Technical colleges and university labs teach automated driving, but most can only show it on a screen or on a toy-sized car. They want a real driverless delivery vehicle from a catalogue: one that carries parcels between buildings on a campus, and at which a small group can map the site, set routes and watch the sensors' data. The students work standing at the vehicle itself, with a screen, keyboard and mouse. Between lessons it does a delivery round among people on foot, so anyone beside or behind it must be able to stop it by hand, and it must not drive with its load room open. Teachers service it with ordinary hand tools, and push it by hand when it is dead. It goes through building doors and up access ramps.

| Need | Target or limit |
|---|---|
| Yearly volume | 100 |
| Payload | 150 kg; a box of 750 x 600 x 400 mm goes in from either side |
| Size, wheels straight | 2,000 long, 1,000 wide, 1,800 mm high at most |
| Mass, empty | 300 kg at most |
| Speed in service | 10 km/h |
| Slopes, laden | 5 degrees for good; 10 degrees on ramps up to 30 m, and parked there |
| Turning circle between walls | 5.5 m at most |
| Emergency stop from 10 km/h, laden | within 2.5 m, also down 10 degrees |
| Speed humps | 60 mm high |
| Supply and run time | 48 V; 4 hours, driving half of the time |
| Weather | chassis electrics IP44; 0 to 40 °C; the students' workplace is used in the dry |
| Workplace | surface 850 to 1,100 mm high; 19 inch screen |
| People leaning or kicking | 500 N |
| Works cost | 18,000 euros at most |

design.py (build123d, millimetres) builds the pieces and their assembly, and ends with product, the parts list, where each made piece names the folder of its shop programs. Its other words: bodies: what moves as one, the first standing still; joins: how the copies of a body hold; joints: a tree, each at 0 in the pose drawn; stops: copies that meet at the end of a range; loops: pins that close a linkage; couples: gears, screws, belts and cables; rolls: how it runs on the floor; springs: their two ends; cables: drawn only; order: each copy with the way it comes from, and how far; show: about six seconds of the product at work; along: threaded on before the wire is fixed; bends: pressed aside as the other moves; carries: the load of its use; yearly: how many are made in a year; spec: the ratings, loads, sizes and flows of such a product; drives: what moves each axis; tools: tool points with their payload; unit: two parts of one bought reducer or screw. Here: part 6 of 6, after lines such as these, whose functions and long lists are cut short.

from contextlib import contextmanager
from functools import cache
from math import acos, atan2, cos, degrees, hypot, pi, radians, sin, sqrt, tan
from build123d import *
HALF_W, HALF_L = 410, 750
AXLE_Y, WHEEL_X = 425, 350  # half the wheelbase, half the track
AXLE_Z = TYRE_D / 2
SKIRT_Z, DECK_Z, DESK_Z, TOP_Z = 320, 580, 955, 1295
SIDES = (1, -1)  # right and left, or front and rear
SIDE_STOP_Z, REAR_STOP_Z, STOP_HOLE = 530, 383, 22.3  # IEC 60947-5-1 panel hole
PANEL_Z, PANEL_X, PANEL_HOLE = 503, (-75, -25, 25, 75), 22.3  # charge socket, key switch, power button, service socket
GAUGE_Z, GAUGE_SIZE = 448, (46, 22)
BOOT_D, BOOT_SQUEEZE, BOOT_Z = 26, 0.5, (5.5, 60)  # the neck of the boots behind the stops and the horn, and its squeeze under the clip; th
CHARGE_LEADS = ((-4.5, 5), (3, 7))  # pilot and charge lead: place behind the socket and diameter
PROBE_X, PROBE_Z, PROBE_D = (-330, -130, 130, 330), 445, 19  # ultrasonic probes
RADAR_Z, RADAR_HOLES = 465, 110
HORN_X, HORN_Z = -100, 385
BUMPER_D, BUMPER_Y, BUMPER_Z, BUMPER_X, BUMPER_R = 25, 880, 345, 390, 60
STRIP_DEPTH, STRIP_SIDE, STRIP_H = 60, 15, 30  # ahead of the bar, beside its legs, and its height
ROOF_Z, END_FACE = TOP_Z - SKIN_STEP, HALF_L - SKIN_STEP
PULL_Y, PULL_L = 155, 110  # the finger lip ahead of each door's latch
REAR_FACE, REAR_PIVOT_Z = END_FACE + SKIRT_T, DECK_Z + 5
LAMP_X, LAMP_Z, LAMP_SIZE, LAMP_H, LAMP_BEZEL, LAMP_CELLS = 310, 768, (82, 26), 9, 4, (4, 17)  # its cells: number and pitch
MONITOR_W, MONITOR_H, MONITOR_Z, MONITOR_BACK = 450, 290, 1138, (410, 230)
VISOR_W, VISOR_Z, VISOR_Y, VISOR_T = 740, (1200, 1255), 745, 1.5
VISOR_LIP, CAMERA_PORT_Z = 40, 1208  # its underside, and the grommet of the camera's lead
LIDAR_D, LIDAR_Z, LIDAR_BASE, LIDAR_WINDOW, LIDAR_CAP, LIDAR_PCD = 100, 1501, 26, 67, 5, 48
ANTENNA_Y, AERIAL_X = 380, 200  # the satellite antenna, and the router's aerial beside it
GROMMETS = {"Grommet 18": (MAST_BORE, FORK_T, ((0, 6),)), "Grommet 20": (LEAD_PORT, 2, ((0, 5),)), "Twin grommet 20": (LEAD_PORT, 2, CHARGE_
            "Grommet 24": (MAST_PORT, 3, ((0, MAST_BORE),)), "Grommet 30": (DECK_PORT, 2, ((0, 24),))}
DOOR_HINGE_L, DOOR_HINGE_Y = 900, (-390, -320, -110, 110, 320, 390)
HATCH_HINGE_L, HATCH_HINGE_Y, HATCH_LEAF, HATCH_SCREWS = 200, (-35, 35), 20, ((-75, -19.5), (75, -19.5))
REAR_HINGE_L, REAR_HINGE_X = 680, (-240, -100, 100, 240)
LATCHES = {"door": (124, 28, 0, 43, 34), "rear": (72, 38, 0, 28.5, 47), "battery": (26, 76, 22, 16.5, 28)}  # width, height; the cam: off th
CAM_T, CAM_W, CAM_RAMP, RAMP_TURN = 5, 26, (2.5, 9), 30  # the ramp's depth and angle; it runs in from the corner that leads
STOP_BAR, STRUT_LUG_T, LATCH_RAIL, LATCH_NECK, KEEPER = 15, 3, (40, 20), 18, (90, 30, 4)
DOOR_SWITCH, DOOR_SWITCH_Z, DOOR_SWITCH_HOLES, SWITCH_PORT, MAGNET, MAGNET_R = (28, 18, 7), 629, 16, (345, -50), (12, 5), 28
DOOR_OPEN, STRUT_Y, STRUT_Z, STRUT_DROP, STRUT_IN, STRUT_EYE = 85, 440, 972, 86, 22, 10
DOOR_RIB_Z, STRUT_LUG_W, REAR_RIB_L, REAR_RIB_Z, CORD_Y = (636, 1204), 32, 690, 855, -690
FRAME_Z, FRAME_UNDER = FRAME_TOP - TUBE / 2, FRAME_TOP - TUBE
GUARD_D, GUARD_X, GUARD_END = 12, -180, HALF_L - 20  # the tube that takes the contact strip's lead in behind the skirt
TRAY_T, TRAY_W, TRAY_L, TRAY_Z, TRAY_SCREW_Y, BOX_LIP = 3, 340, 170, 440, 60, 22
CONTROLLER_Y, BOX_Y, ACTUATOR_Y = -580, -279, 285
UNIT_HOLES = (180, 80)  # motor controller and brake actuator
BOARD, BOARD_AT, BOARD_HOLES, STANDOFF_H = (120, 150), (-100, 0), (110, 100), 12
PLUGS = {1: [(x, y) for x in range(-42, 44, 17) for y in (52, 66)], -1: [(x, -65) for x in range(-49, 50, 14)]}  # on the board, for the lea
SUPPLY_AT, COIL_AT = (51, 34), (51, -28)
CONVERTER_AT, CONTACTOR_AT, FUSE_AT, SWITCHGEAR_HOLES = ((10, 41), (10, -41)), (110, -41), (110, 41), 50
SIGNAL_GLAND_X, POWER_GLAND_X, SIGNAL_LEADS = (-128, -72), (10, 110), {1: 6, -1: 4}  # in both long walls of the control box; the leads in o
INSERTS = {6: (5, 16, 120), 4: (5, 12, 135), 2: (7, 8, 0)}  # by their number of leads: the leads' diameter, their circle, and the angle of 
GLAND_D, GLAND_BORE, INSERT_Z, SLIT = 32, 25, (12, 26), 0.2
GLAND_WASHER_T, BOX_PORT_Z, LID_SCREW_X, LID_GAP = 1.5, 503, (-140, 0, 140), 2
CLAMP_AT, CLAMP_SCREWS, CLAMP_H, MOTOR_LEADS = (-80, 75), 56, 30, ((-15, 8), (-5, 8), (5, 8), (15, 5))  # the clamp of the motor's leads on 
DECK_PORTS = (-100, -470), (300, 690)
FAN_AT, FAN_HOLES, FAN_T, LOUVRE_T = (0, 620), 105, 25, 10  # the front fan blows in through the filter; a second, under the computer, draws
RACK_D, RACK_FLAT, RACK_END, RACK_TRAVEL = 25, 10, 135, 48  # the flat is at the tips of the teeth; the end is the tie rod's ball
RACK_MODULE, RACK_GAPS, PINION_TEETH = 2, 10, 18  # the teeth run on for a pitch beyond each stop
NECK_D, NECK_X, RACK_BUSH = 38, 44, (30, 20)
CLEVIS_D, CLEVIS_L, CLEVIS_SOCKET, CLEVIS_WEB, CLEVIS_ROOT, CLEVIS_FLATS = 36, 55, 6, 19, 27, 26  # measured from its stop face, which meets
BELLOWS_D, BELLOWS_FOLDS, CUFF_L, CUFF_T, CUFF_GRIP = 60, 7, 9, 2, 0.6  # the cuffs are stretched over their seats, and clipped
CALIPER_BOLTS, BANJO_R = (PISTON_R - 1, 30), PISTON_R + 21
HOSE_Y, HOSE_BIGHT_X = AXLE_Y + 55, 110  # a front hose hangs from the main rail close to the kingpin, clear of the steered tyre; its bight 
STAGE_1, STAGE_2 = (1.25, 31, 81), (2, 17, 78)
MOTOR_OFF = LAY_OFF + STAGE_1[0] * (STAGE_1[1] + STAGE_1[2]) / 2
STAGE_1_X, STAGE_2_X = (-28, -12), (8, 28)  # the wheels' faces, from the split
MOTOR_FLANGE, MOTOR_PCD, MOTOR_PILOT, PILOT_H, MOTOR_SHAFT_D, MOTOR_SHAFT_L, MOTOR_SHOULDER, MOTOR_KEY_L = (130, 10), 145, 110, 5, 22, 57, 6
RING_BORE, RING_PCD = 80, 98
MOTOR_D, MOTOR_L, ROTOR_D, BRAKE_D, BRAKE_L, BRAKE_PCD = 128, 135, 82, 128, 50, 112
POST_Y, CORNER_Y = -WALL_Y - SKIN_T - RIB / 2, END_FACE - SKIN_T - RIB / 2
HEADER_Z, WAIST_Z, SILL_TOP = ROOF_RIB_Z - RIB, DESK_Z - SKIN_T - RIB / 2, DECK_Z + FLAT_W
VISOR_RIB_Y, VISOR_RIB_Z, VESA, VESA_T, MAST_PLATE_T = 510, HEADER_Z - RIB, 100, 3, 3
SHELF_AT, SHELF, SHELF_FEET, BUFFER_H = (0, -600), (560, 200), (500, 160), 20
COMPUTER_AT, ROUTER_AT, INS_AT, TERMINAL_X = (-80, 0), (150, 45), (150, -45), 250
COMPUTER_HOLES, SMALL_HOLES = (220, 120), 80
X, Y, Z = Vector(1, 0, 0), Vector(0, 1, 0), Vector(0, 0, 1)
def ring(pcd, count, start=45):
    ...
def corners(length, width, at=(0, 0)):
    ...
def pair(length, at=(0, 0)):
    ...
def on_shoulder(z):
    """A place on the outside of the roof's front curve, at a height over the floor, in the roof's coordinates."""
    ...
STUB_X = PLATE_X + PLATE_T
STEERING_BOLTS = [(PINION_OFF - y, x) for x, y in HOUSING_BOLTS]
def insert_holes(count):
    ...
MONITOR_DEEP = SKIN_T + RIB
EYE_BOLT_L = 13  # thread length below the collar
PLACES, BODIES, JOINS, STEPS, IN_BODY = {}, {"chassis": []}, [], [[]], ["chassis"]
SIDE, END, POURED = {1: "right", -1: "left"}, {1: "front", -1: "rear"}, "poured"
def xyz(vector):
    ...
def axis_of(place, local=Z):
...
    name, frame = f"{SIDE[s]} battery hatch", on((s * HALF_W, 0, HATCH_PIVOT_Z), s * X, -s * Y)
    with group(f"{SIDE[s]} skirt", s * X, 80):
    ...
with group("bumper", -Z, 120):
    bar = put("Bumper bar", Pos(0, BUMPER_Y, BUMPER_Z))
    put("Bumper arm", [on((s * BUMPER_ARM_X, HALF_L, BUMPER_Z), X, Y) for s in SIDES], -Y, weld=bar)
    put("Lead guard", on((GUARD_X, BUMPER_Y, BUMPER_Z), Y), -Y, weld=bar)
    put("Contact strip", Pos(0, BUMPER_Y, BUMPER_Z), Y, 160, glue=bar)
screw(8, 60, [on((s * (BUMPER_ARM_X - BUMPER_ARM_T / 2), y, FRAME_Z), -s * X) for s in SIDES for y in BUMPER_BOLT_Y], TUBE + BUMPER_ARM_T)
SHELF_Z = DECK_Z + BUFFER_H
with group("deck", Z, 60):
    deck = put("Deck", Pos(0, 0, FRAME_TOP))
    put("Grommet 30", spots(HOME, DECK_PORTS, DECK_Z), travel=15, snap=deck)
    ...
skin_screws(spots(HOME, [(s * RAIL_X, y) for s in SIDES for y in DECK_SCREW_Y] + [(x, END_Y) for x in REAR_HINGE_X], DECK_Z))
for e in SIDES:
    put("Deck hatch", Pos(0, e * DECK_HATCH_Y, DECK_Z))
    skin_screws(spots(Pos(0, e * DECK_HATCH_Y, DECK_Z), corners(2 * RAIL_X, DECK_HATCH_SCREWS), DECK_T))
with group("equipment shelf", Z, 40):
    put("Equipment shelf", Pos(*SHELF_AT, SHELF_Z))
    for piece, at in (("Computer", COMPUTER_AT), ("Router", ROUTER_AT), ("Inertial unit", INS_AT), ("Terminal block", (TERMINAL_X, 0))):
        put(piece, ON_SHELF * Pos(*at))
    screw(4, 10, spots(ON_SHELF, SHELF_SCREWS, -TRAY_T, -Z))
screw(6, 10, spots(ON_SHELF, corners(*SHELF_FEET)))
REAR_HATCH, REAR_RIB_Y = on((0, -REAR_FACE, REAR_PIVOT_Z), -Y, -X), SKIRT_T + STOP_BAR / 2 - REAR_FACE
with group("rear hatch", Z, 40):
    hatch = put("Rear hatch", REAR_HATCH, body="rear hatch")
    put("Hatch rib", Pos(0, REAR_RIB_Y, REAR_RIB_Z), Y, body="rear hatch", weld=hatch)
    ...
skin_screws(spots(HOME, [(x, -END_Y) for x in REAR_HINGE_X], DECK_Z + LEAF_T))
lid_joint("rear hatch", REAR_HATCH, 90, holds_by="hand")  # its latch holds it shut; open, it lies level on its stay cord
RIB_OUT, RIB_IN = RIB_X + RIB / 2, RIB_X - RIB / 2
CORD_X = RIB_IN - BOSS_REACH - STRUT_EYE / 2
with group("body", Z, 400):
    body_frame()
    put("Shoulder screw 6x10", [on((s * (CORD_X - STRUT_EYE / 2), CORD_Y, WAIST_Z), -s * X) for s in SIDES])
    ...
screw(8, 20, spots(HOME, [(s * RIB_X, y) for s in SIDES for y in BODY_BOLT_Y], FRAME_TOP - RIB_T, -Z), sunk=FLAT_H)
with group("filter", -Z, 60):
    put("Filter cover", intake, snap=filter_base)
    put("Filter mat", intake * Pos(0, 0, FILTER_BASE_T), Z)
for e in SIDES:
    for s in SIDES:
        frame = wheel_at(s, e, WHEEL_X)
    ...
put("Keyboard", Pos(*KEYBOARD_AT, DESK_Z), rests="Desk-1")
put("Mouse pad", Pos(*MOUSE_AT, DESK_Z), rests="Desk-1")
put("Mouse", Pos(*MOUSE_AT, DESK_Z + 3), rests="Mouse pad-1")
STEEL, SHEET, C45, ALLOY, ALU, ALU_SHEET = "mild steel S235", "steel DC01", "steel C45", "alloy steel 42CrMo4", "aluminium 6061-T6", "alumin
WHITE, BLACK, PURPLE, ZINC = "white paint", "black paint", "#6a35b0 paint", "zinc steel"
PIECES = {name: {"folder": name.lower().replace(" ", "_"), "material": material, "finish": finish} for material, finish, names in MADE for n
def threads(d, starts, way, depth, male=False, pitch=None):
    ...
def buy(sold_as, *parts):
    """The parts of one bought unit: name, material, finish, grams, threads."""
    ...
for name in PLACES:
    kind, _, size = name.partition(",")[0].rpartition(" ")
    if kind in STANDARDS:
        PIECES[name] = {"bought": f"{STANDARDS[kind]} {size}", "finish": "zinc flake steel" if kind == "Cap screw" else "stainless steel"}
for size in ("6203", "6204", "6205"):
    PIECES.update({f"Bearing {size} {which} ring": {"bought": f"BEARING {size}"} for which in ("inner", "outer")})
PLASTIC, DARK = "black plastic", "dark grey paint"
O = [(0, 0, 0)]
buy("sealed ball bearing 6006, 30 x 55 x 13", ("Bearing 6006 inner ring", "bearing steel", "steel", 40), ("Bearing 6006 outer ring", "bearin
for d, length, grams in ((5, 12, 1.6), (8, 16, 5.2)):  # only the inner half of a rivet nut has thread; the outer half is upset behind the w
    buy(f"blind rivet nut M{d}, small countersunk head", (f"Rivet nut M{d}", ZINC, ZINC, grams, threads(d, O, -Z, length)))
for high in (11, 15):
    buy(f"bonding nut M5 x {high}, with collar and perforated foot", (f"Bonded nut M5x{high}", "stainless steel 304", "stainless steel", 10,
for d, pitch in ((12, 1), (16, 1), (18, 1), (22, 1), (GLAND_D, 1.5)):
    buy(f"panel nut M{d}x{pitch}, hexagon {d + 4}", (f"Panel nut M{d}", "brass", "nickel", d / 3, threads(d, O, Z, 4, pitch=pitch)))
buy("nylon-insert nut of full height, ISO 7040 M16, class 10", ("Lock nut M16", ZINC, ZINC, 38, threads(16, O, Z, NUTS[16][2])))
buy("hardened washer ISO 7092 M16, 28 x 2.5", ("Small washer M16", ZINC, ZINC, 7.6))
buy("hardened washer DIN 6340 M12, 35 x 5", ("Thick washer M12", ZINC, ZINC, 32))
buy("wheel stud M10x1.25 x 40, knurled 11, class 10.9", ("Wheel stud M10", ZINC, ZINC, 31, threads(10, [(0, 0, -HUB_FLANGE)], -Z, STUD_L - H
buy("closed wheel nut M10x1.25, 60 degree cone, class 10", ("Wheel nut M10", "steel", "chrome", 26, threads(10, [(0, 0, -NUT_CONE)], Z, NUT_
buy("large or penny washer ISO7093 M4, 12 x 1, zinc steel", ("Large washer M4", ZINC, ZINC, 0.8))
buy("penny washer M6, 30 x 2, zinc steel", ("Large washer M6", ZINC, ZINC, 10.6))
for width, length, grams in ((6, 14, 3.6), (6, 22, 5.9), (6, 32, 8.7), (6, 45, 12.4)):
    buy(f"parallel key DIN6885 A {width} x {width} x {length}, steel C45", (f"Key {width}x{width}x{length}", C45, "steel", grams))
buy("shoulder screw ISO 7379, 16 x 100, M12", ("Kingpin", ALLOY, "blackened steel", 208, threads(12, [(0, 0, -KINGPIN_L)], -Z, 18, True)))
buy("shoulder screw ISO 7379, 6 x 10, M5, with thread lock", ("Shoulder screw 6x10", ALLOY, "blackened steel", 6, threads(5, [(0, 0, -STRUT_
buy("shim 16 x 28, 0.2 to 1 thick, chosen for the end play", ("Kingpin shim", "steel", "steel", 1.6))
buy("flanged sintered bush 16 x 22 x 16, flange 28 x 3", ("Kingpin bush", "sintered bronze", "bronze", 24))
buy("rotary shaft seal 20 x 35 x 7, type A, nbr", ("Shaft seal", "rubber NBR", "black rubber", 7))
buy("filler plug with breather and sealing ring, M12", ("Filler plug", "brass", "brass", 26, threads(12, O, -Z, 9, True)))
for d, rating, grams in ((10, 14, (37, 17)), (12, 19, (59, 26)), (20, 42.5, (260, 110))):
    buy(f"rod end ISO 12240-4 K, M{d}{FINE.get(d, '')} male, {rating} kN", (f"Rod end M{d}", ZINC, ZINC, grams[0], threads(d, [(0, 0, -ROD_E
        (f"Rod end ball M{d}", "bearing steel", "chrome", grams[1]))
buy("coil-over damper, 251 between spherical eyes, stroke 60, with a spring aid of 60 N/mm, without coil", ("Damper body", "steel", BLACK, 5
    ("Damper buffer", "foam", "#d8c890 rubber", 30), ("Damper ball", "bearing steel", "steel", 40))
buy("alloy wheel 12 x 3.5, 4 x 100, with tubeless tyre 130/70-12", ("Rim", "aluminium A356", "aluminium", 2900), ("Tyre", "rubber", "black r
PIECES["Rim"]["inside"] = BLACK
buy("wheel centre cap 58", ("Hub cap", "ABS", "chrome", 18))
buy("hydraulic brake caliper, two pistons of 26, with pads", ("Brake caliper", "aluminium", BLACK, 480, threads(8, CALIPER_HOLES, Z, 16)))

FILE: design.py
buy("brushless interior-magnet motor 48 V 1.5 kW, frame 130 (pilot 110, shaft 22), 10 N m to 1430 rpm, 20 N m peak, 3300 rpm at most, IP65, with thermistor, Hall sensors and encoder",
    ("Drive motor stator", "aluminium", BLACK, 5000, threads(6, [(*p, -MOTOR_L) for p in ring(BRAKE_PCD, 3, 60)], Z, 15)),
    ("Drive motor rotor", "steel", "steel", 3800, threads(6, [(0, 0, MOTOR_SHAFT_L)], -Z, 15.5)))
buy("spring-applied motor brake 20 N m, 24 V 30 W, hub 19, sealed IP65, with stainless friction plate, and latching hand release with switch",
    ("Parking brake", "steel", ZINC, 3050), ("Parking brake disc", "steel", "steel", 300), ("Parking brake lever", "steel", BLACK, 50))
buy("bevel planetary differential gearbox, 250 N m", ("Differential case", "ductile iron", "cast iron", 1450, threads(6, ring(RING_PCD, 6, 30), Z, STAGE_2_X[0])),
    ("Differential side gear", "steel", "steel", 115), ("Differential planet", "steel", "steel", 70))
buy("worm gear motor 48 V 200 W, 20:1, 18 N m, hollow shaft 18, IP65, with driver and absolute encoder", ("Steering motor", "aluminium", DARK, 2700, threads(6, STEERING_BOLTS, -Z, 15)),
    ("Steering motor shaft", "steel", "steel", 550))
buy("sintered bronze bush 25 x 30 x 20", ("Rack bush", "sintered bronze", "bronze", 29))
buy(f"steering rack bellows, cuffs {NECK_D} and {CLEVIS_D}, stroke 100", ("Rack bellows", "rubber CR", "black rubber", 22), ("Rack bellows cuff", "rubber CR", "black rubber", 2.5))
buy("rear sealing boot for a 22 mm switch and a 5 mm lead, IP65", ("Switch boot", "rubber CR", "black rubber", 10))
for d in (NECK_D + 2 * CUFF_T, CLEVIS_D + 2 * CUFF_T, BOOT_D):
    buy(f"one-ear hose clip {d} x 7", (f"Ear clip {d}", "stainless steel 304", "stainless steel", 5))
buy("lithium iron phosphate battery 48 V 40 Ah, sealed IP67, with protection board, thermistors, on/off input and fused charge port", ("Battery", "steel", BLACK, 21000))
buy("brushless motor controller 48 V, 150 A peak, CAN, potted, IP66", ("Motor controller", "aluminium", "aluminium", 1600, threads(5, corners(*UNIT_HOLES), Z, 12)))
# When its stop valve loses current, the accumulator puts 55 bar on the front calipers; this bleeds off in a minute, and the parking brake holds on.
buy("electro-hydraulic brake actuator 48 V 150 W, 60 bar, CAN, IP65, two circuits, with accumulator and normally open stop valve 24 V 8 W",
    ("Brake actuator", "aluminium", DARK, 3700, threads(5, corners(*UNIT_HOLES), Z, 12)))
for name, sold_as, finish, grams in (("Converter 24 V", "DC converter 48 V to 24 V 15 A", "aluminium", 300), ("Converter 12 V", "DC converter 48 V to 12 V 15 A", "aluminium", 300),
                                     ("Contactor", "DC contactor 100 A, coil 24 V, with precharge resistor", PLASTIC, 320), ("Fuse block", "fuse block 58 V with return bar: 80 A, and four of 15 A, one of them fed apart", PLASTIC, 140)):
    buy(sold_as, (name, "aluminium" if finish == "aluminium" else "PA6-GF30", finish, grams, threads(5, pair(SWITCHGEAR_HOLES), Z, 12)))
for name, (hole, sheet, bores) in GROMMETS.items():
    buy(f"slit push-in grommet with a tapered lip, bore {' and '.join(str(d) for _, d in bores)}, for a {hole} mm hole in {sheet} mm sheet", (name, "rubber", "black rubber", 3))
buy(f"cable gland M{GLAND_D}x1.5, IP68, for a {GLAND_BORE} mm insert", ("Cable gland", "PA6", PLASTIC, 22, threads(GLAND_D, O, -Z, 9, True, 1.5)))
for count, (lead, *_) in INSERTS.items():
    buy(f"slit sealing insert {GLAND_BORE}, for {count} leads of {lead} with their plugs on", (f"Gland insert {count}x{lead}", "rubber NBR", "black rubber", 7))
buy(f"sealing washer {GLAND_D} x {GLAND_D + 5} x 1.5 for a cable gland", ("Gland washer", "rubber CR", "black rubber", 0.5))
buy("cable clamp, rubber-lined, for four leads of 5 to 8", ("Cable clamp", "PA6-GF30", PLASTIC, 35))
buy("spacer 5.3 x 8 x 2", ("Lid spacer", "aluminium", "aluminium", 0.2))
buy("shoulder screw M5 x 8, shoulder 7 x 2, with captive washer 16 and nylon patch", ("Panel screw", ZINC, ZINC, 5, threads(5, O, -Z, 8, True)))

buy("terminal block 12 V with four fuses of 5 A", ("Terminal block", "PA6-GF30", PLASTIC, 70, threads(4, [(0, x) for x, _ in pair(SMALL_HOLES)], Z, 10)))
buy("rubber buffer mount 20 x 20 M6, two tapped holes", ("Buffer", "rubber", "black rubber", 16, threads(6, O, Z, 8.5), threads(6, [(0, 0, BUFFER_H)], -Z, 8.5)))
buy("fan 120 x 120 x 25, 24 V 3 W, IP55", ("Fan", "PBT-GF30", PLASTIC, 160))
buy("splash louvre 120 for an air outlet, without mat", ("Fan louvre", "ABS", PLASTIC, 50))
buy("base of a snap-on fan filter 120", ("Filter base", "ABS", PLASTIC, 16))
buy("louvred cover of a snap-on fan filter 120, IP54 with its mat", ("Filter cover", "ABS", PLASTIC, 32))
buy("filter mat for a fan of 120, 10 thick", ("Filter mat", "foam", "dark grey rubber", 4))
buy("wire finger guard 120", ("Fan guard", "steel", "chrome", 24))
buy("industrial computer 24 V 250 W, 6 cores, graphics card, CAN", ("Computer", "aluminium", DARK, 5200, threads(4, corners(*COMPUTER_HOLES), Z, 10)))
buy("4G router with 2.4 GHz remote-control receiver, two SMA sockets, 12 V 6 W", ("Router", "aluminium", BLACK, 350, threads(4, pair(SMALL_HOLES), Z, 10)))
buy("satellite-inertial navigation unit, 12 V 5 W", ("Inertial unit", "aluminium", "#c0281e paint", 400, threads(4, pair(SMALL_HOLES), Z, 10)))
buy("panel monitor 19 inch, 12 V 25 W, VESA 100", ("Monitor", "ABS", PLASTIC, 3200, threads(4, [(*p, -MONITOR_DEEP) for p in corners(VESA, VESA)], Z, 10)))
buy("wireless keyboard", ("Keyboard", "ABS", PLASTIC, 480))
buy("wireless mouse", ("Mouse", "ABS", PLASTIC, 85))
buy("mouse pad", ("Mouse pad", "rubber", "black rubber", 60))
buy("lidar, 16 lines, 12 V 10 W, with its motor", ("Lidar base", "aluminium", "aluminium", 380, threads(4, ring(LIDAR_PCD, 4), Z, 10)), ("Lidar window", "PC", PLASTIC, 70),
    ("Lidar cap", "aluminium", "aluminium", 100), ("Lidar rotor", "aluminium", "aluminium", 380))
buy("satellite antenna, M12 stud", ("Antenna", "ASA", "white plastic", 70, threads(12, O, -Z, 14, True, 1)))
buy("low roof antenna for 4G and 2.4 GHz, with two coaxial leads, IP67, M12 stud", ("Radio aerial", "ASA", "white plastic", 70, threads(12, O, -Z, 14, True, 1)))
buy("camera 1920 x 1080, USB, M18 barrel", ("Camera", "aluminium", BLACK, 90, threads(18, O, Z, 8, True, 1)))
buy("radar 77 GHz, 24 V 7 W, CAN", ("Radar", "PBT-GF30", PLASTIC, 320, threads(5, pair(RADAR_HOLES), Z, 12)))
buy("ultrasonic probe 24 V, RS-485, addressed and fired in turn, for a 19 mm hole", ("Ultrasonic probe", "ABS", PLASTIC, 12))
buy(f"contact strip: foam safety bumper to ISO 13856-3, {STRIP_DEPTH} deep, with sensing corners and an 8.2 kohm end resistor, IP65", ("Contact strip", "foam", "black rubber", 450))
for name, colour in (("Tail lamp", "#8a807a plastic"), ("Headlamp", "white plastic")):
    buy(f"LED {name.lower()} with amber direction indicator, 24 V, 3 W each, common plus, M16 stud", (name, "PC", colour, 35, threads(16, O, -Z, 14, True, 1)))
buy("battery gauge 48 V, snap-in", ("Battery gauge", "ABS", PLASTIC, 20))
buy("emergency stop switch for a 22 mm hole, 40 mm head, twist release, 2 NC", ("Stop button", "PA6", PLASTIC, 45, threads(22, O, -Z, 13, True, 1)), ("Stop button head", "PA6", "#d03018 plastic", 15))
for name, sold_as in (("Charge socket", "charge socket 58 V 10 A, with cap, and a pilot contact that the plug opens"), ("Key switch", "key switch"),
                      ("Power button", "push button, lit, changeover contact"), ("Service socket", "CAN service socket, with cap")):
    buy(f"{sold_as}, for a 22 mm hole", (name, "stainless steel 304", "stainless steel", 45, threads(22, O, -Z, 14, True, 1)))
buy("panel sounder 24 V 2 W, 95 dB, IP65 at the front, for a 22 mm hole", ("Horn", "PA6", PLASTIC, 25, threads(22, O, -Z, 14, True, 1)))
buy("magnetic reed switch, changeover, 24 V 1 A, potted, IP67, with its lead", ("Door switch", "PA6-GF30", PLASTIC, 8))
buy(f"pull lip {PULL_L} long, for bonding", ("Door pull", "aluminium", "aluminium", 26))
buy("gas spring with eyes 6/15, stroke 100, length 265, 80 N", ("Gas spring tube", "steel", BLACK, 75), ("Gas spring rod", "steel", "chrome", 35))
for kind, length, hinge, metal, finish, grams_a_mm in (("door", DOOR_HINGE_L, "weld-on cranked aluminium piano hinge", ALU_SHEET, WHITE, 0.45),
                                                       ("rear", REAR_HINGE_L, "weld-on aluminium piano hinge", ALU_SHEET, WHITE, 0.32), ("battery", HATCH_HINGE_L, "piano hinge", STEEL, BLACK, 0.92)):
    title, (width, height, _, behind, _) = kind.title(), LATCHES[kind]
    buy(f"{hinge} {length} long", *[(f"{title} hinge {leaf} leaf", metal, finish, round(share * grams_a_mm * length)) for leaf, share in (("moving", 0.4), ("fixed", 0.6))])
    body = ("zinc", BLACK, 150, threads(LATCH_NECK, [(0, 0, 0.2 - behind)], Z, 16, True, 1)) if kind == "door" else ("PA6-GF30", "chrome" if kind == "battery" else PLASTIC, 40)
    buy(f"flush quarter-turn cam latch {width} x {height}, with key", (f"{title} latch", *body), (f"{title} latch barrel", "zinc", "chrome", 30, threads(4, [(0, 0, 0.2 - behind - CAM_T)], Z, 9.8)))
buy("eye bolt DIN580 M8, 140 kg, steel C15E, zinc-plated", ("Lashing eye", "forged steel C15E", ZINC, 47, threads(8, [(0, 0, -EYE_BOLT_L)], Z, EYE_BOLT_L, True)))
for side in SIDE.values():
    buy(f"self-adhesive lip seal 18 wide, cut from the roll for the {side} side", (f"{side.title()} roof seal", "rubber EPDM", "white rubber", 85))
for name, finish, grams in (("Stay seal", "white rubber", 2.5), ("Corner seal", "grey rubber", 5)):
    buy(f"polyurethane sealant for the {name.lower()}, gunned in place", (name, "polyurethane rubber", finish, grams))


def cable(d, finish, *way):
    """Straight runs between corners, with bends of 3.5 diameters. A name among the corners is the body that carries the rest, and the corner before it hangs free."""
    bodies, points = ["chassis"], []
    for item in way:
        if isinstance(item, str):
            bodies[-1] = item
        else:
            points.append(Vector(item))
            bodies.append(bodies[-1])
    runs = [b - a for a, b in zip(points, points[1:])]
    through = [[bodies[0], xyz(points[0]), xyz(runs[0].normalized())]]
    for k, (a, b) in enumerate(zip(runs, runs[1:]), 1):
        reach = 3.5 * d * tan(radians(a.get_angle(b)) / 2) if bodies[k] == bodies[k + 1] else min(a.length, b.length) - 3.8 * d
        through += [[bodies[k], xyz(points[k] - a.normalized() * reach), xyz(a.normalized())], [bodies[k + 1], xyz(points[k] + b.normalized() * reach), xyz(b.normalized())]]
    return {"d": d, "finish": finish, "through": through + [[bodies[-1], xyz(points[-1]), xyz(runs[-1].normalized())]]}


RED, LEAD, ORANGE, HOSE = "#c0281e rubber", "black rubber", "#e07818 rubber", "dark grey rubber"
PORT_Z, HIGH_Z, BOARD_Z = BOX_PORT_Z, FRAME_UNDER - 9, TRAY_Z + STANDOFF_H + 1.6
FUSE_Y, FUSE_Z, STUD_Y, STUD_Z, CONVERTER_Z = BOX_Y + FUSE_AT[1], TRAY_Z + TRAY_T + 22, BOX_Y + CONTACTOR_AT[1], TRAY_Z + TRAY_T + 52, TRAY_Z + TRAY_T + 32
CONTROLLER_FRONT, CONTROLLER_BACK, COMPUTER_FRONT = CONTROLLER_Y + 55, CONTROLLER_Y - 55, SHELF_AT[1] + 85
MOTOR_Y, PROBE_Y, PANEL_Y, LAMP_Y = -AXLE_Y - MOTOR_OFF, HALF_L - 22, 34 - HALF_L, END_FACE - 14
SHELF_Y, SHELF_LEAD_Z, WALL_LEAD_Y, TAIL_LAMP_Y, SOCKET_Z = SHELF_AT[1], SHELF_Z + TRAY_T + 24, -454, 14 - REAR_FACE, BATTERY_Z + 140
CAMERA_PORT = Pos(0, 0, ROOF_Z) * on_shoulder(CAMERA_PORT_Z)
(PORT_X, PORT_Y), (FRONT_PORT_X, FRONT_PORT_Y) = DECK_PORTS
PILOT_X, CHARGE_X = (PANEL_X[0] + x for x, _ in CHARGE_LEADS)
SWITCH_X, ROUTER_Y, ROUTER_TOP = RIB_IN - KEEPER[2] - DOOR_SWITCH[2] / 2, SHELF_Y + ROUTER_AT[1], SHELF_Z + TRAY_T + 30


def on_board(x, y, z=BOARD_Z):
    return BOARD_AT[0] + x, BOX_Y + BOARD_AT[1] + y, z


def from_board(plug, end, far=125):
    """From a plug at the board's front or rear, out through its hole in a gland, to so far from the box's middle."""
    gland, hole = divmod(plug, SIGNAL_LEADS[end])
    across, up = insert_holes(SIGNAL_LEADS[end])[hole]
    x, z = SIGNAL_GLAND_X[gland] + across, PORT_Z + up
    return on_board(*PLUGS[end][plug]), (x, BOX_Y + end * 56, z), (x, BOX_Y + end * far, z)


def to_the_nose(plug, x, apart):
    """Along the bridges, across behind the filter, and to under the deck's front grommet."""
    y, port = 552 + apart, FRONT_PORT_X - apart
    return *from_board(plug, 1), (x, -100, HIGH_Z), (x, y, HIGH_Z), (140, y, HIGH_Z), (port, y + 60, HIGH_Z), (port, FRONT_PORT_Y, HIGH_Z)


def motor_lead(x, d):
    """A U that opens and closes as the axle rides."""
    high, low = CLAMP.position + Vector(x, 0, CLAMP_H / 2), Vector(x - 143, MOTOR_Y + 25, 313)
    return cable(d, ORANGE if d > 5 else LEAD, (high.X, CONTROLLER_FRONT, high.Z), high + Y * 20, (low.X, -420, high.Z), (low.X, -378, high.Z), (low.X, -378, low.Z), "rear axle", low)


def jumper(d, a, b, way, reach, body="chassis"):
    return cable(d, LEAD, body, a, Vector(a) + way * reach, Vector(b) + way * (reach + (Vector(a) - Vector(b)).dot(way)), b)


def brake_line(s, e):
    """From the master cylinder; the last stretch is a hose."""
    start = [(120, ACTUATOR_Y + 15 + 6 * e, 483 + 6 * s), (145, ACTUATOR_Y + 15 + 6 * e, 483 + 6 * s)]
    banjo = (s * (STUB_X - 14), e * AXLE_Y + BANJO_R, AXLE_Z)
    if e > 0:
        run = [(145, 350, 483 + 6 * s), (60 + 20 * s, 385, 510), (60 + 20 * s, HOSE_Y, 510), (s * 205, HOSE_Y, 510), (s * 205, HOSE_Y, 470)]
        return cable(5, HOSE, *start, *run, (s * HOSE_BIGHT_X, banjo[1], AXLE_Z + 50), f"{SIDE[s]} knuckle", (s * 262, banjo[1], AXLE_Z), banjo)
    run = [(145, 215, 483 + 6 * s), (136, 185, 520 + 4 * s), (136, 100, 520 + 4 * s), (s * 205, 40, 520 + 4 * s), (s * 205, -200, 520 + 4 * s)]
    return cable(5, HOSE, *start, *run, (s * 205, -200, 420), (s * 205, banjo[1], 400), "rear axle", (s * 225, banjo[1], AXLE_Z), banjo)


def up_the_post(k, start):
    """From the shelf up the left rear door post, and under the roof to the middle."""
    x, y, top = -345 + 8 * k, WALL_LEAD_Y, 1252 - 8 * k
    return start, (start[0], y, start[2]), (x, y, start[2]), (x, y, top), (12 * (1 - k), -430, top)


def up_the_wall(x):
    """Between the rear bulkhead and the wall's rib, into the monitor's underside."""
    return (x, WALL_LEAD_Y, 690), (x, WALL_LEAD_Y, 965), (x, -POST_Y, 1000), (x, -POST_Y, MONITOR_Z - MONITOR_BACK[1] / 2)


# The key switch turns the battery's output on and off. The charge socket goes to the battery's own fused charge port, so it charges with the key off.
# Rails: 48 V from the battery, 80 A fuse, contactor, motor controller (70 A peak) and, through 15 A, the steering motor;
# ahead of the contactor, 15 A fuses for the brake actuator and the two converters, which limit their own current.
# 24 V 15 A converter: computer (250 W) with its fan, and the board (3.3 A), which feeds radar, probes and the front fan, and switches contactor coil, parking brake, stop valve,
# tail lamps, headlamps, left and right indicators and horn. The lead from lamp to lamp carries the left indicator's own core.
# 12 V 15 A converter, through the terminal block: router, inertial unit, monitor and lidar; the camera is fed by USB.
# Drive motor: three phase leads of 16 mm2 (50 A, 100 A peak) and its Hall and encoder lead. Steering motor and brake actuator: a supply lead and a CAN lead each.
# The stop loop has two channels through the three stop buttons; the charge socket's pilot lies in one, the brake release's switch in the other. Each channel, the contact strip
# (pressed, shorted or cut off) and the two door switches drop a relay of their own on the board: the contactor cuts drive and steering, the parking brake sets and the stop valve
# applies the discs. The doors give the drive back when both are locked; the others are reset when the power button is pressed and let go, which bridges nothing.
# To be drawn back from what it has touched, the vehicle creeps only while the hand-held remote's key is held, and only in reverse: the strip's relay has cut the motor controller's forward input.
# The rear has no contact strip, so the motor controller is set to take any reverse command only while that key is held, and at 1 km/h at most.
# A lead with several cores is drawn as one cable, without its plugs and ties
CABLES = [
    # battery, fuse, contactor, motor controller, motor
    *[cable(7, colour, (259, 4 * s, SOCKET_Z), (259, 4 * s, PORT_Z), (110 - 4 * s, 4 * s, PORT_Z), (110 - 4 * s, FUSE_Y, PORT_Z), (110 - 4 * s, FUSE_Y, FUSE_Z + 12)) for s, colour in ((1, RED), (-1, LEAD))],
    cable(7, RED, (145, FUSE_Y, FUSE_Z), (145, FUSE_Y, 525), (122, STUD_Y, 525), (122, STUD_Y, STUD_Z + 4)),
    cable(7, RED, (98, STUD_Y - 4, STUD_Z), (106, BOX_Y - 70, PORT_Z), (106, -440, PORT_Z), (80, -485, 470), (80, CONTROLLER_FRONT, 470)),
    cable(7, LEAD, (75, FUSE_Y, FUSE_Z), (75, FUSE_Y, 512), (114, STUD_Y, 508), (114, BOX_Y - 70, PORT_Z), (114, -440, PORT_Z), (92, -485, 470), (92, CONTROLLER_FRONT, 470)),
    *[motor_lead(x, d) for x, d in MOTOR_LEADS],
    # charge socket to the battery's charge port; key switch to its on/off input
    cable(7, RED, (CHARGE_X, PANEL_Y, PANEL_Z), (CHARGE_X, -662, PANEL_Z), (-10, -672, 528), (250, -684, 528), (250, -24, 528), (261, -24, SOCKET_Z)),
    cable(5, LEAD, (-25, PANEL_Y, PANEL_Z), (-25, -672, PANEL_Z), (20, -672, 519), (241, -672, 519), (241, -14, 528), (261, -14, SOCKET_Z)),
    # converters and contactor coil; contactor to the steering's fuse; steering and brake actuator
    cable(5, RED, (68, FUSE_Y, FUSE_Z - 10), (47, FUSE_Y, FUSE_Z - 10)),
    cable(5, RED, (73, FUSE_Y - 22, FUSE_Z - 10), (73, STUD_Y + 28, FUSE_Z - 10), (47, STUD_Y + 28, FUSE_Z - 10)),
    cable(5, RED, (-12, FUSE_Y - 25, CONVERTER_Z), (-12, FUSE_Y - 25, PORT_Z), on_board(*SUPPLY_AT, PORT_Z), on_board(*SUPPLY_AT)),
    cable(4, LEAD, on_board(*COIL_AT), on_board(*COIL_AT, 518), (82, STUD_Y + 16, 518), (82, STUD_Y + 16, TRAY_Z + TRAY_T + 14)),
    cable(5, RED, (98, STUD_Y, STUD_Z + 4), (98, STUD_Y, 522), (105, FUSE_Y - 17, 522), (105, FUSE_Y - 17, FUSE_Z)),
    cable(7, LEAD, (72, FUSE_Y + 8, FUSE_Z), (72, FUSE_Y + 8, PORT_Z), (14, FUSE_Y + 8, PORT_Z), (14, 50, PORT_Z), (122, 158, PORT_Z), (122, 158, 386), "front axle", (40, 158, 386), (40, 186, 386)),
    cable(7, LEAD, (72, FUSE_Y - 16, FUSE_Z), (72, FUSE_Y - 16, PORT_Z), (6, FUSE_Y - 16, PORT_Z), (6, ACTUATOR_Y - 40, PORT_Z)),
    # from the board to the rear: parking brake with its switch, probes, charge pilot, computer, stop button, motor controller, power button
    cable(5, LEAD, *from_board(0, -1, 196), (-245, -475, 490), (-245, -480, 340), "rear axle", (-245, MOTOR_Y, 340), (-245, MOTOR_Y, AXLE_Z + BRAKE_D / 2)),
    cable(5, LEAD, *from_board(1, -1, 411), (-130, -690, PROBE_Z), (-130, -PROBE_Y, PROBE_Z)),
    cable(5, LEAD, *from_board(2, -1, 362), (PILOT_X, -680, PANEL_Z), (PILOT_X, PANEL_Y, PANEL_Z)),
    cable(5, LEAD, *from_board(4, -1), (PORT_X, PORT_Y + 7, 512), (PORT_X, PORT_Y + 7, 634), (PORT_X, COMPUTER_FRONT, 634)),
    cable(5, LEAD, *from_board(5, -1), (-75, -500, 505), (0, -671, 505), (0, -671, REAR_STOP_Z), (0, 47 - HALF_L, REAR_STOP_Z)),
    cable(5, LEAD, *from_board(6, -1, 130), (-30, -485, 470), (-30, CONTROLLER_FRONT, 470)),
    cable(5, LEAD, *from_board(7, -1, 130), (25, -650, 508), (25, -684, PANEL_Z), (25, PANEL_Y, PANEL_Z)),
    # key switch to gauge; motor controller to service socket; probe to probe
    jumper(3, (-29, PANEL_Y, PANEL_Z), (-10, 18 - HALF_L, GAUGE_Z), Y, 13),
    cable(5, LEAD, (75, CONTROLLER_BACK, 470), (75, -650, 470), (75, -682, PANEL_Z), (75, PANEL_Y, PANEL_Z)),
    *[jumper(3, (a + 4, e * PROBE_Y, PROBE_Z), (b - 4, e * PROBE_Y, PROBE_Z), -e * Y, 45) for e in SIDES for a, b in zip(PROBE_X, PROBE_X[1:])],
    # from the board forward: door switches, stop buttons, contact strip, probes, horn, headlamps, steering, radar, fan, brake actuator with its stop valve
    *[cable(5, LEAD, *from_board(k, 1, 175), (x, -75, 512), (s * SWITCH_PORT[0], SWITCH_PORT[1], 512), (s * SWITCH_PORT[0], SWITCH_PORT[1], 595), (s * SWITCH_X, SWITCH_PORT[1], DOOR_SWITCH_Z),
            (s * SWITCH_X, -DOOR_SWITCH[1] / 2, DOOR_SWITCH_Z)) for k, s, x in ((0, -1, -200), (2, 1, -60))],
    *[cable(5, LEAD, *from_board(k, 1, 220), (x, -50, 490), (s * 290, -50, 490), (s * 330, 0, SIDE_STOP_Z), (s * (HALF_W - 47), 0, SIDE_STOP_Z)) for k, s, x in ((1, -1, -200), (3, 1, -90))],
    cable(5, LEAD, *from_board(4, 1), (-120, -125, 502), (-120, -80, HIGH_Z), (-120, 600, HIGH_Z), (GUARD_X, 690, 500), (GUARD_X, 690, BUMPER_Z), (GUARD_X, BUMPER_Y + BUMPER_D / 2, BUMPER_Z)),
    cable(5, LEAD, *from_board(5, 1), (-112, -110, HIGH_Z), (-112, 640, HIGH_Z), (-130, 690, PROBE_Z), (-130, PROBE_Y, PROBE_Z)),
    cable(5, LEAD, *from_board(6, 1), (HORN_X, -100, HIGH_Z), (HORN_X, 665, HIGH_Z), (HORN_X, 665, HORN_Z), (HORN_X, -PANEL_Y, HORN_Z)),
    cable(5, LEAD, *to_the_nose(7, -92, 3), (FRONT_PORT_X - 3, FRONT_PORT_Y, LAMP_Z - 30), (LAMP_X, FRONT_PORT_Y, LAMP_Z), (LAMP_X, LAMP_Y, LAMP_Z)),
    jumper(4, (LAMP_X - 5, LAMP_Y, LAMP_Z), (-LAMP_X, LAMP_Y, LAMP_Z), -Y, 20),
    cable(5, LEAD, *from_board(8, 1, 437), (-76, 158, 386), "front axle", (20, 158, 386), (20, 186, 386)),
    cable(5, LEAD, *from_board(9, 1), (-76, -100, HIGH_Z), (-76, 680, HIGH_Z), (0, 705, RADAR_Z), (0, HALF_L - 12, RADAR_Z)),
    cable(5, LEAD, *to_the_nose(10, -84, -3), (FRONT_PORT_X + 3, FRONT_PORT_Y, 612), (100, FAN_AT[1], 592), (60, FAN_AT[1], 592)),
    cable(5, LEAD, *from_board(11, 1, 300), (-12, 190, PORT_Z), (-12, ACTUATOR_Y - 40, PORT_Z)),
    # up through the deck: 24 V to the computer, 12 V to the shelf, the computer's fan; the tail lamps, with a bight along the hatch's hinge
    *[cable(7, RED, (10 + 4 * s, BOX_Y + y, CONVERTER_Z), (10 + 4 * s, BOX_Y + y, PORT_Z), (10 + 4 * s, -400, PORT_Z), (10 + 4 * s, PORT_Y - 4, 519 + 4 * s), (PORT_X + 4 * s, PORT_Y - 4, 519 + 4 * s),
            (PORT_X + 4 * s, PORT_Y - 4, 622), *end) for s, y, end in ((-1, 20, [(PORT_X - 30, COMPUTER_FRONT, 622)]), (1, -41, [(TERMINAL_X, PORT_Y - 4, 622), (TERMINAL_X, SHELF_Y + 50, 622)]))],
    cable(3, LEAD, (-40, SHELF_Y + 60, 560), (-40, PORT_Y + 4, 560), (PORT_X + 7, PORT_Y + 4, 560), (PORT_X + 7, PORT_Y + 4, 642), (PORT_X + 7, COMPUTER_FRONT, 642)),
    cable(5, LEAD, *from_board(3, -1), (PORT_X - 7, PORT_Y + 4, 510), (PORT_X - 7, PORT_Y + 4, 600), (-320, PORT_Y + 4, 600), (-320, -722, 595), (-150, -722, 690), "rear hatch", (20, -728, 600),
          (LAMP_X, -712, 620), (LAMP_X, -712, LAMP_Z), (LAMP_X, TAIL_LAMP_Y, LAMP_Z)),
    jumper(4, (LAMP_X - 5, TAIL_LAMP_Y, LAMP_Z), (-LAMP_X, TAIL_LAMP_Y, LAMP_Z), Y, 16, "rear hatch"),
    # 12 V from the terminal block: router, inertial unit, monitor, and the lidar's socket on the computer
    *[cable(4, RED, (TERMINAL_X - 15, SHELF_Y + y, 620), (205, SHELF_Y + y, 620)) for _, y in (ROUTER_AT, INS_AT)],
    cable(4, RED, (TERMINAL_X, SHELF_Y + 20, SHELF_LEAD_Z), (TERMINAL_X, SHELF_Y + 20, 690), *up_the_wall(120)),
    cable(4, RED, (TERMINAL_X, SHELF_Y, SHELF_LEAD_Z), (TERMINAL_X, SHELF_Y, 680), (50, SHELF_Y, 680)),
    # from the computer: router, inertial unit, monitor, lidar and camera; the antenna's lead, and the router's two to its aerial
    *[cable(5, LEAD, (50, SHELF_AT[1] + y, 620), (95, SHELF_AT[1] + y, 620)) for _, y in (ROUTER_AT, INS_AT)],
    cable(7, LEAD, (-120, COMPUTER_FRONT, 690), *up_the_wall(-120)),
    cable(5, LEAD, *up_the_post(0, (-170, COMPUTER_FRONT, 660)), (12, 545, 1252), (CAMERA_PORT * Pos(0, 0, -45)).position,
          (CAMERA_PORT * Pos(0, 0, (VISOR_RIB_Z - CAMERA_PORT_Z) / axis_of(CAMERA_PORT).Z)).position, (0, VISOR_Y - VISOR_T - 34, VISOR_RIB_Z)),
    cable(6, LEAD, *up_the_post(1, (-150, COMPUTER_FRONT, 675)), (0, 0, 1252), (0, 0, LIDAR_Z)),
    cable(4, LEAD, (150, -645, 643), (150, -645, 735), *up_the_post(2, (150, -560, 735))[1:], (-12, 340, 1252), (0, ANTENNA_Y, 1252), (0, ANTENNA_Y, ROOF_Z - 14)),
    *[cable(3, LEAD, (x, ROUTER_Y, ROUTER_TOP), *up_the_post(k, (x, ROUTER_Y, 675 + 8 * k)), (AERIAL_X + 2 * s, ANTENNA_Y, 1240), (AERIAL_X + 2 * s, ANTENNA_Y, ROOF_Z - 14))
      for k, x, s in ((3, 170, -1), (4, 190, 1))],
    # the rear hatch's stay cord, from the body through the hatch's rib and back; it hangs in two loops when the hatch is shut
    *[cable(2, "stainless steel", (s * CORD_X, CORD_Y, WAIST_Z - 3), (s * CORD_X, CORD_Y, 650), "rear hatch", (s * (CORD_X + 8), REAR_RIB_Y, REAR_RIB_Z), (0, REAR_RIB_Y, REAR_RIB_Z)) for s in SIDES],
    *[brake_line(s, e) for s in SIDES for e in SIDES],
]

DRIVE_RATIO, GEAR_YIELD = STAGE_1[2] / STAGE_1[1] * STAGE_2[2] / STAGE_2[1], 0.94
WHEELS = [[f"{END[e]} {SIDE[s]} wheel", f"Tyre-{k + 1}"] for k, (e, s) in enumerate((e, s) for e in SIDES for s in SIDES)]

product = {
    "name": "Autonomous delivery vehicle",
    "yearly": 100,
    "pieces": PIECES,
    "bodies": BODIES,
    "joins": JOINS,
    "joints": JOINTS,
    "loops": LOOPS,
    "couples": [
        {"follows": "rack", "drive": "steering", "ratio": pi * RACK_MODULE * PINION_TEETH / 360, "between": ["Rack-1", "Steering pinion-1"]},
        {"follows": "layshaft", "drive": "drive", "ratio": -STAGE_2[2] / STAGE_2[1], "between": ["Layshaft-1", "Final gear-1"]},
        {"follows": "motor", "drive": "layshaft", "ratio": -STAGE_1[2] / STAGE_1[1], "between": ["Motor pinion-1", "Lay gear-1"]},
        # 1:1 holds straight ahead; in a turn the differential lets one wheel gain what the other loses
        *[{"follows": f"rear {SIDE[s]} wheel", "drive": "drive", "ratio": 1, "between": [f"Differential side gear-{k + 1}", "Differential case-1"], "unit": True} for k, s in enumerate(SIDES)],
    ],
    "stops": [{"joint": "rack", "at": -s * RACK_TRAVEL, "between": [f"Rack end-{k + 1}", "Rack housing-1"]} for k, s in enumerate(SIDES)],
    "springs": SPRINGS,
    "bends": BENDS,
    "rolls": {"along": [0, 1, 0], "wheels": WHEELS, "driven_by": "rear right wheel"},  # both rear wheels drive
    "drives": [
        {"joint": "drive", "by": ["Drive motor stator-1", "Drive motor rotor-1"], "rated": round(10 * DRIVE_RATIO * GEAR_YIELD), "peak": round(20 * DRIVE_RATIO * GEAR_YIELD), "speed": 1620, "brake": True},
        {"joint": "steering", "by": ["Steering motor-1", "Steering motor shaft-1"], "rated": 18, "peak": 45, "speed": 360},
        {"joint": "lidar", "by": ["Lidar base-1", "Lidar rotor-1"], "rated": 0.02, "peak": 0.05, "speed": 3600},
    ],
    "tools": [{"on": "Deck-1", "at": [0, 0, DECK_Z], "payload_kg": 150}],
    "carries": [{"on": ["Deck-1", "Deck hatch-1", "Deck hatch-2"], "newtons": 1500}],
    "cables": CABLES,
    "order": STEPS[0],
    "show": [
        {"move": {"drive": 240, "lidar": 720}, "seconds": 1.5},
        {"move": {"steering": 140, "drive": 330, "lidar": 1080}, "seconds": 1},
        {"move": {"steering": -140, "drive": 420, "lidar": 1440}, "seconds": 1.2},
        {"move": {"steering": 0, "drive": 480, "lidar": 1800, "left door latch": 90, "right door latch": 90}, "seconds": 0.8},
        {"move": {"left door": DOOR_OPEN, "right door": DOOR_OPEN, "lidar": 2340}, "seconds": 1.5},
    ],
    # The control board holds it to 10 km/h in service, and to 5 km/h at full lock. Four hours are those of a lesson or a delivery round: computer and
    # sensors draw 290 W on average, and driving for half of the time 140 W, so 1720 of the battery's 1920 Wh.
    "spec": {"grams": 220000, "volts": 48, "ip": 44, "run_hours": 4},
}
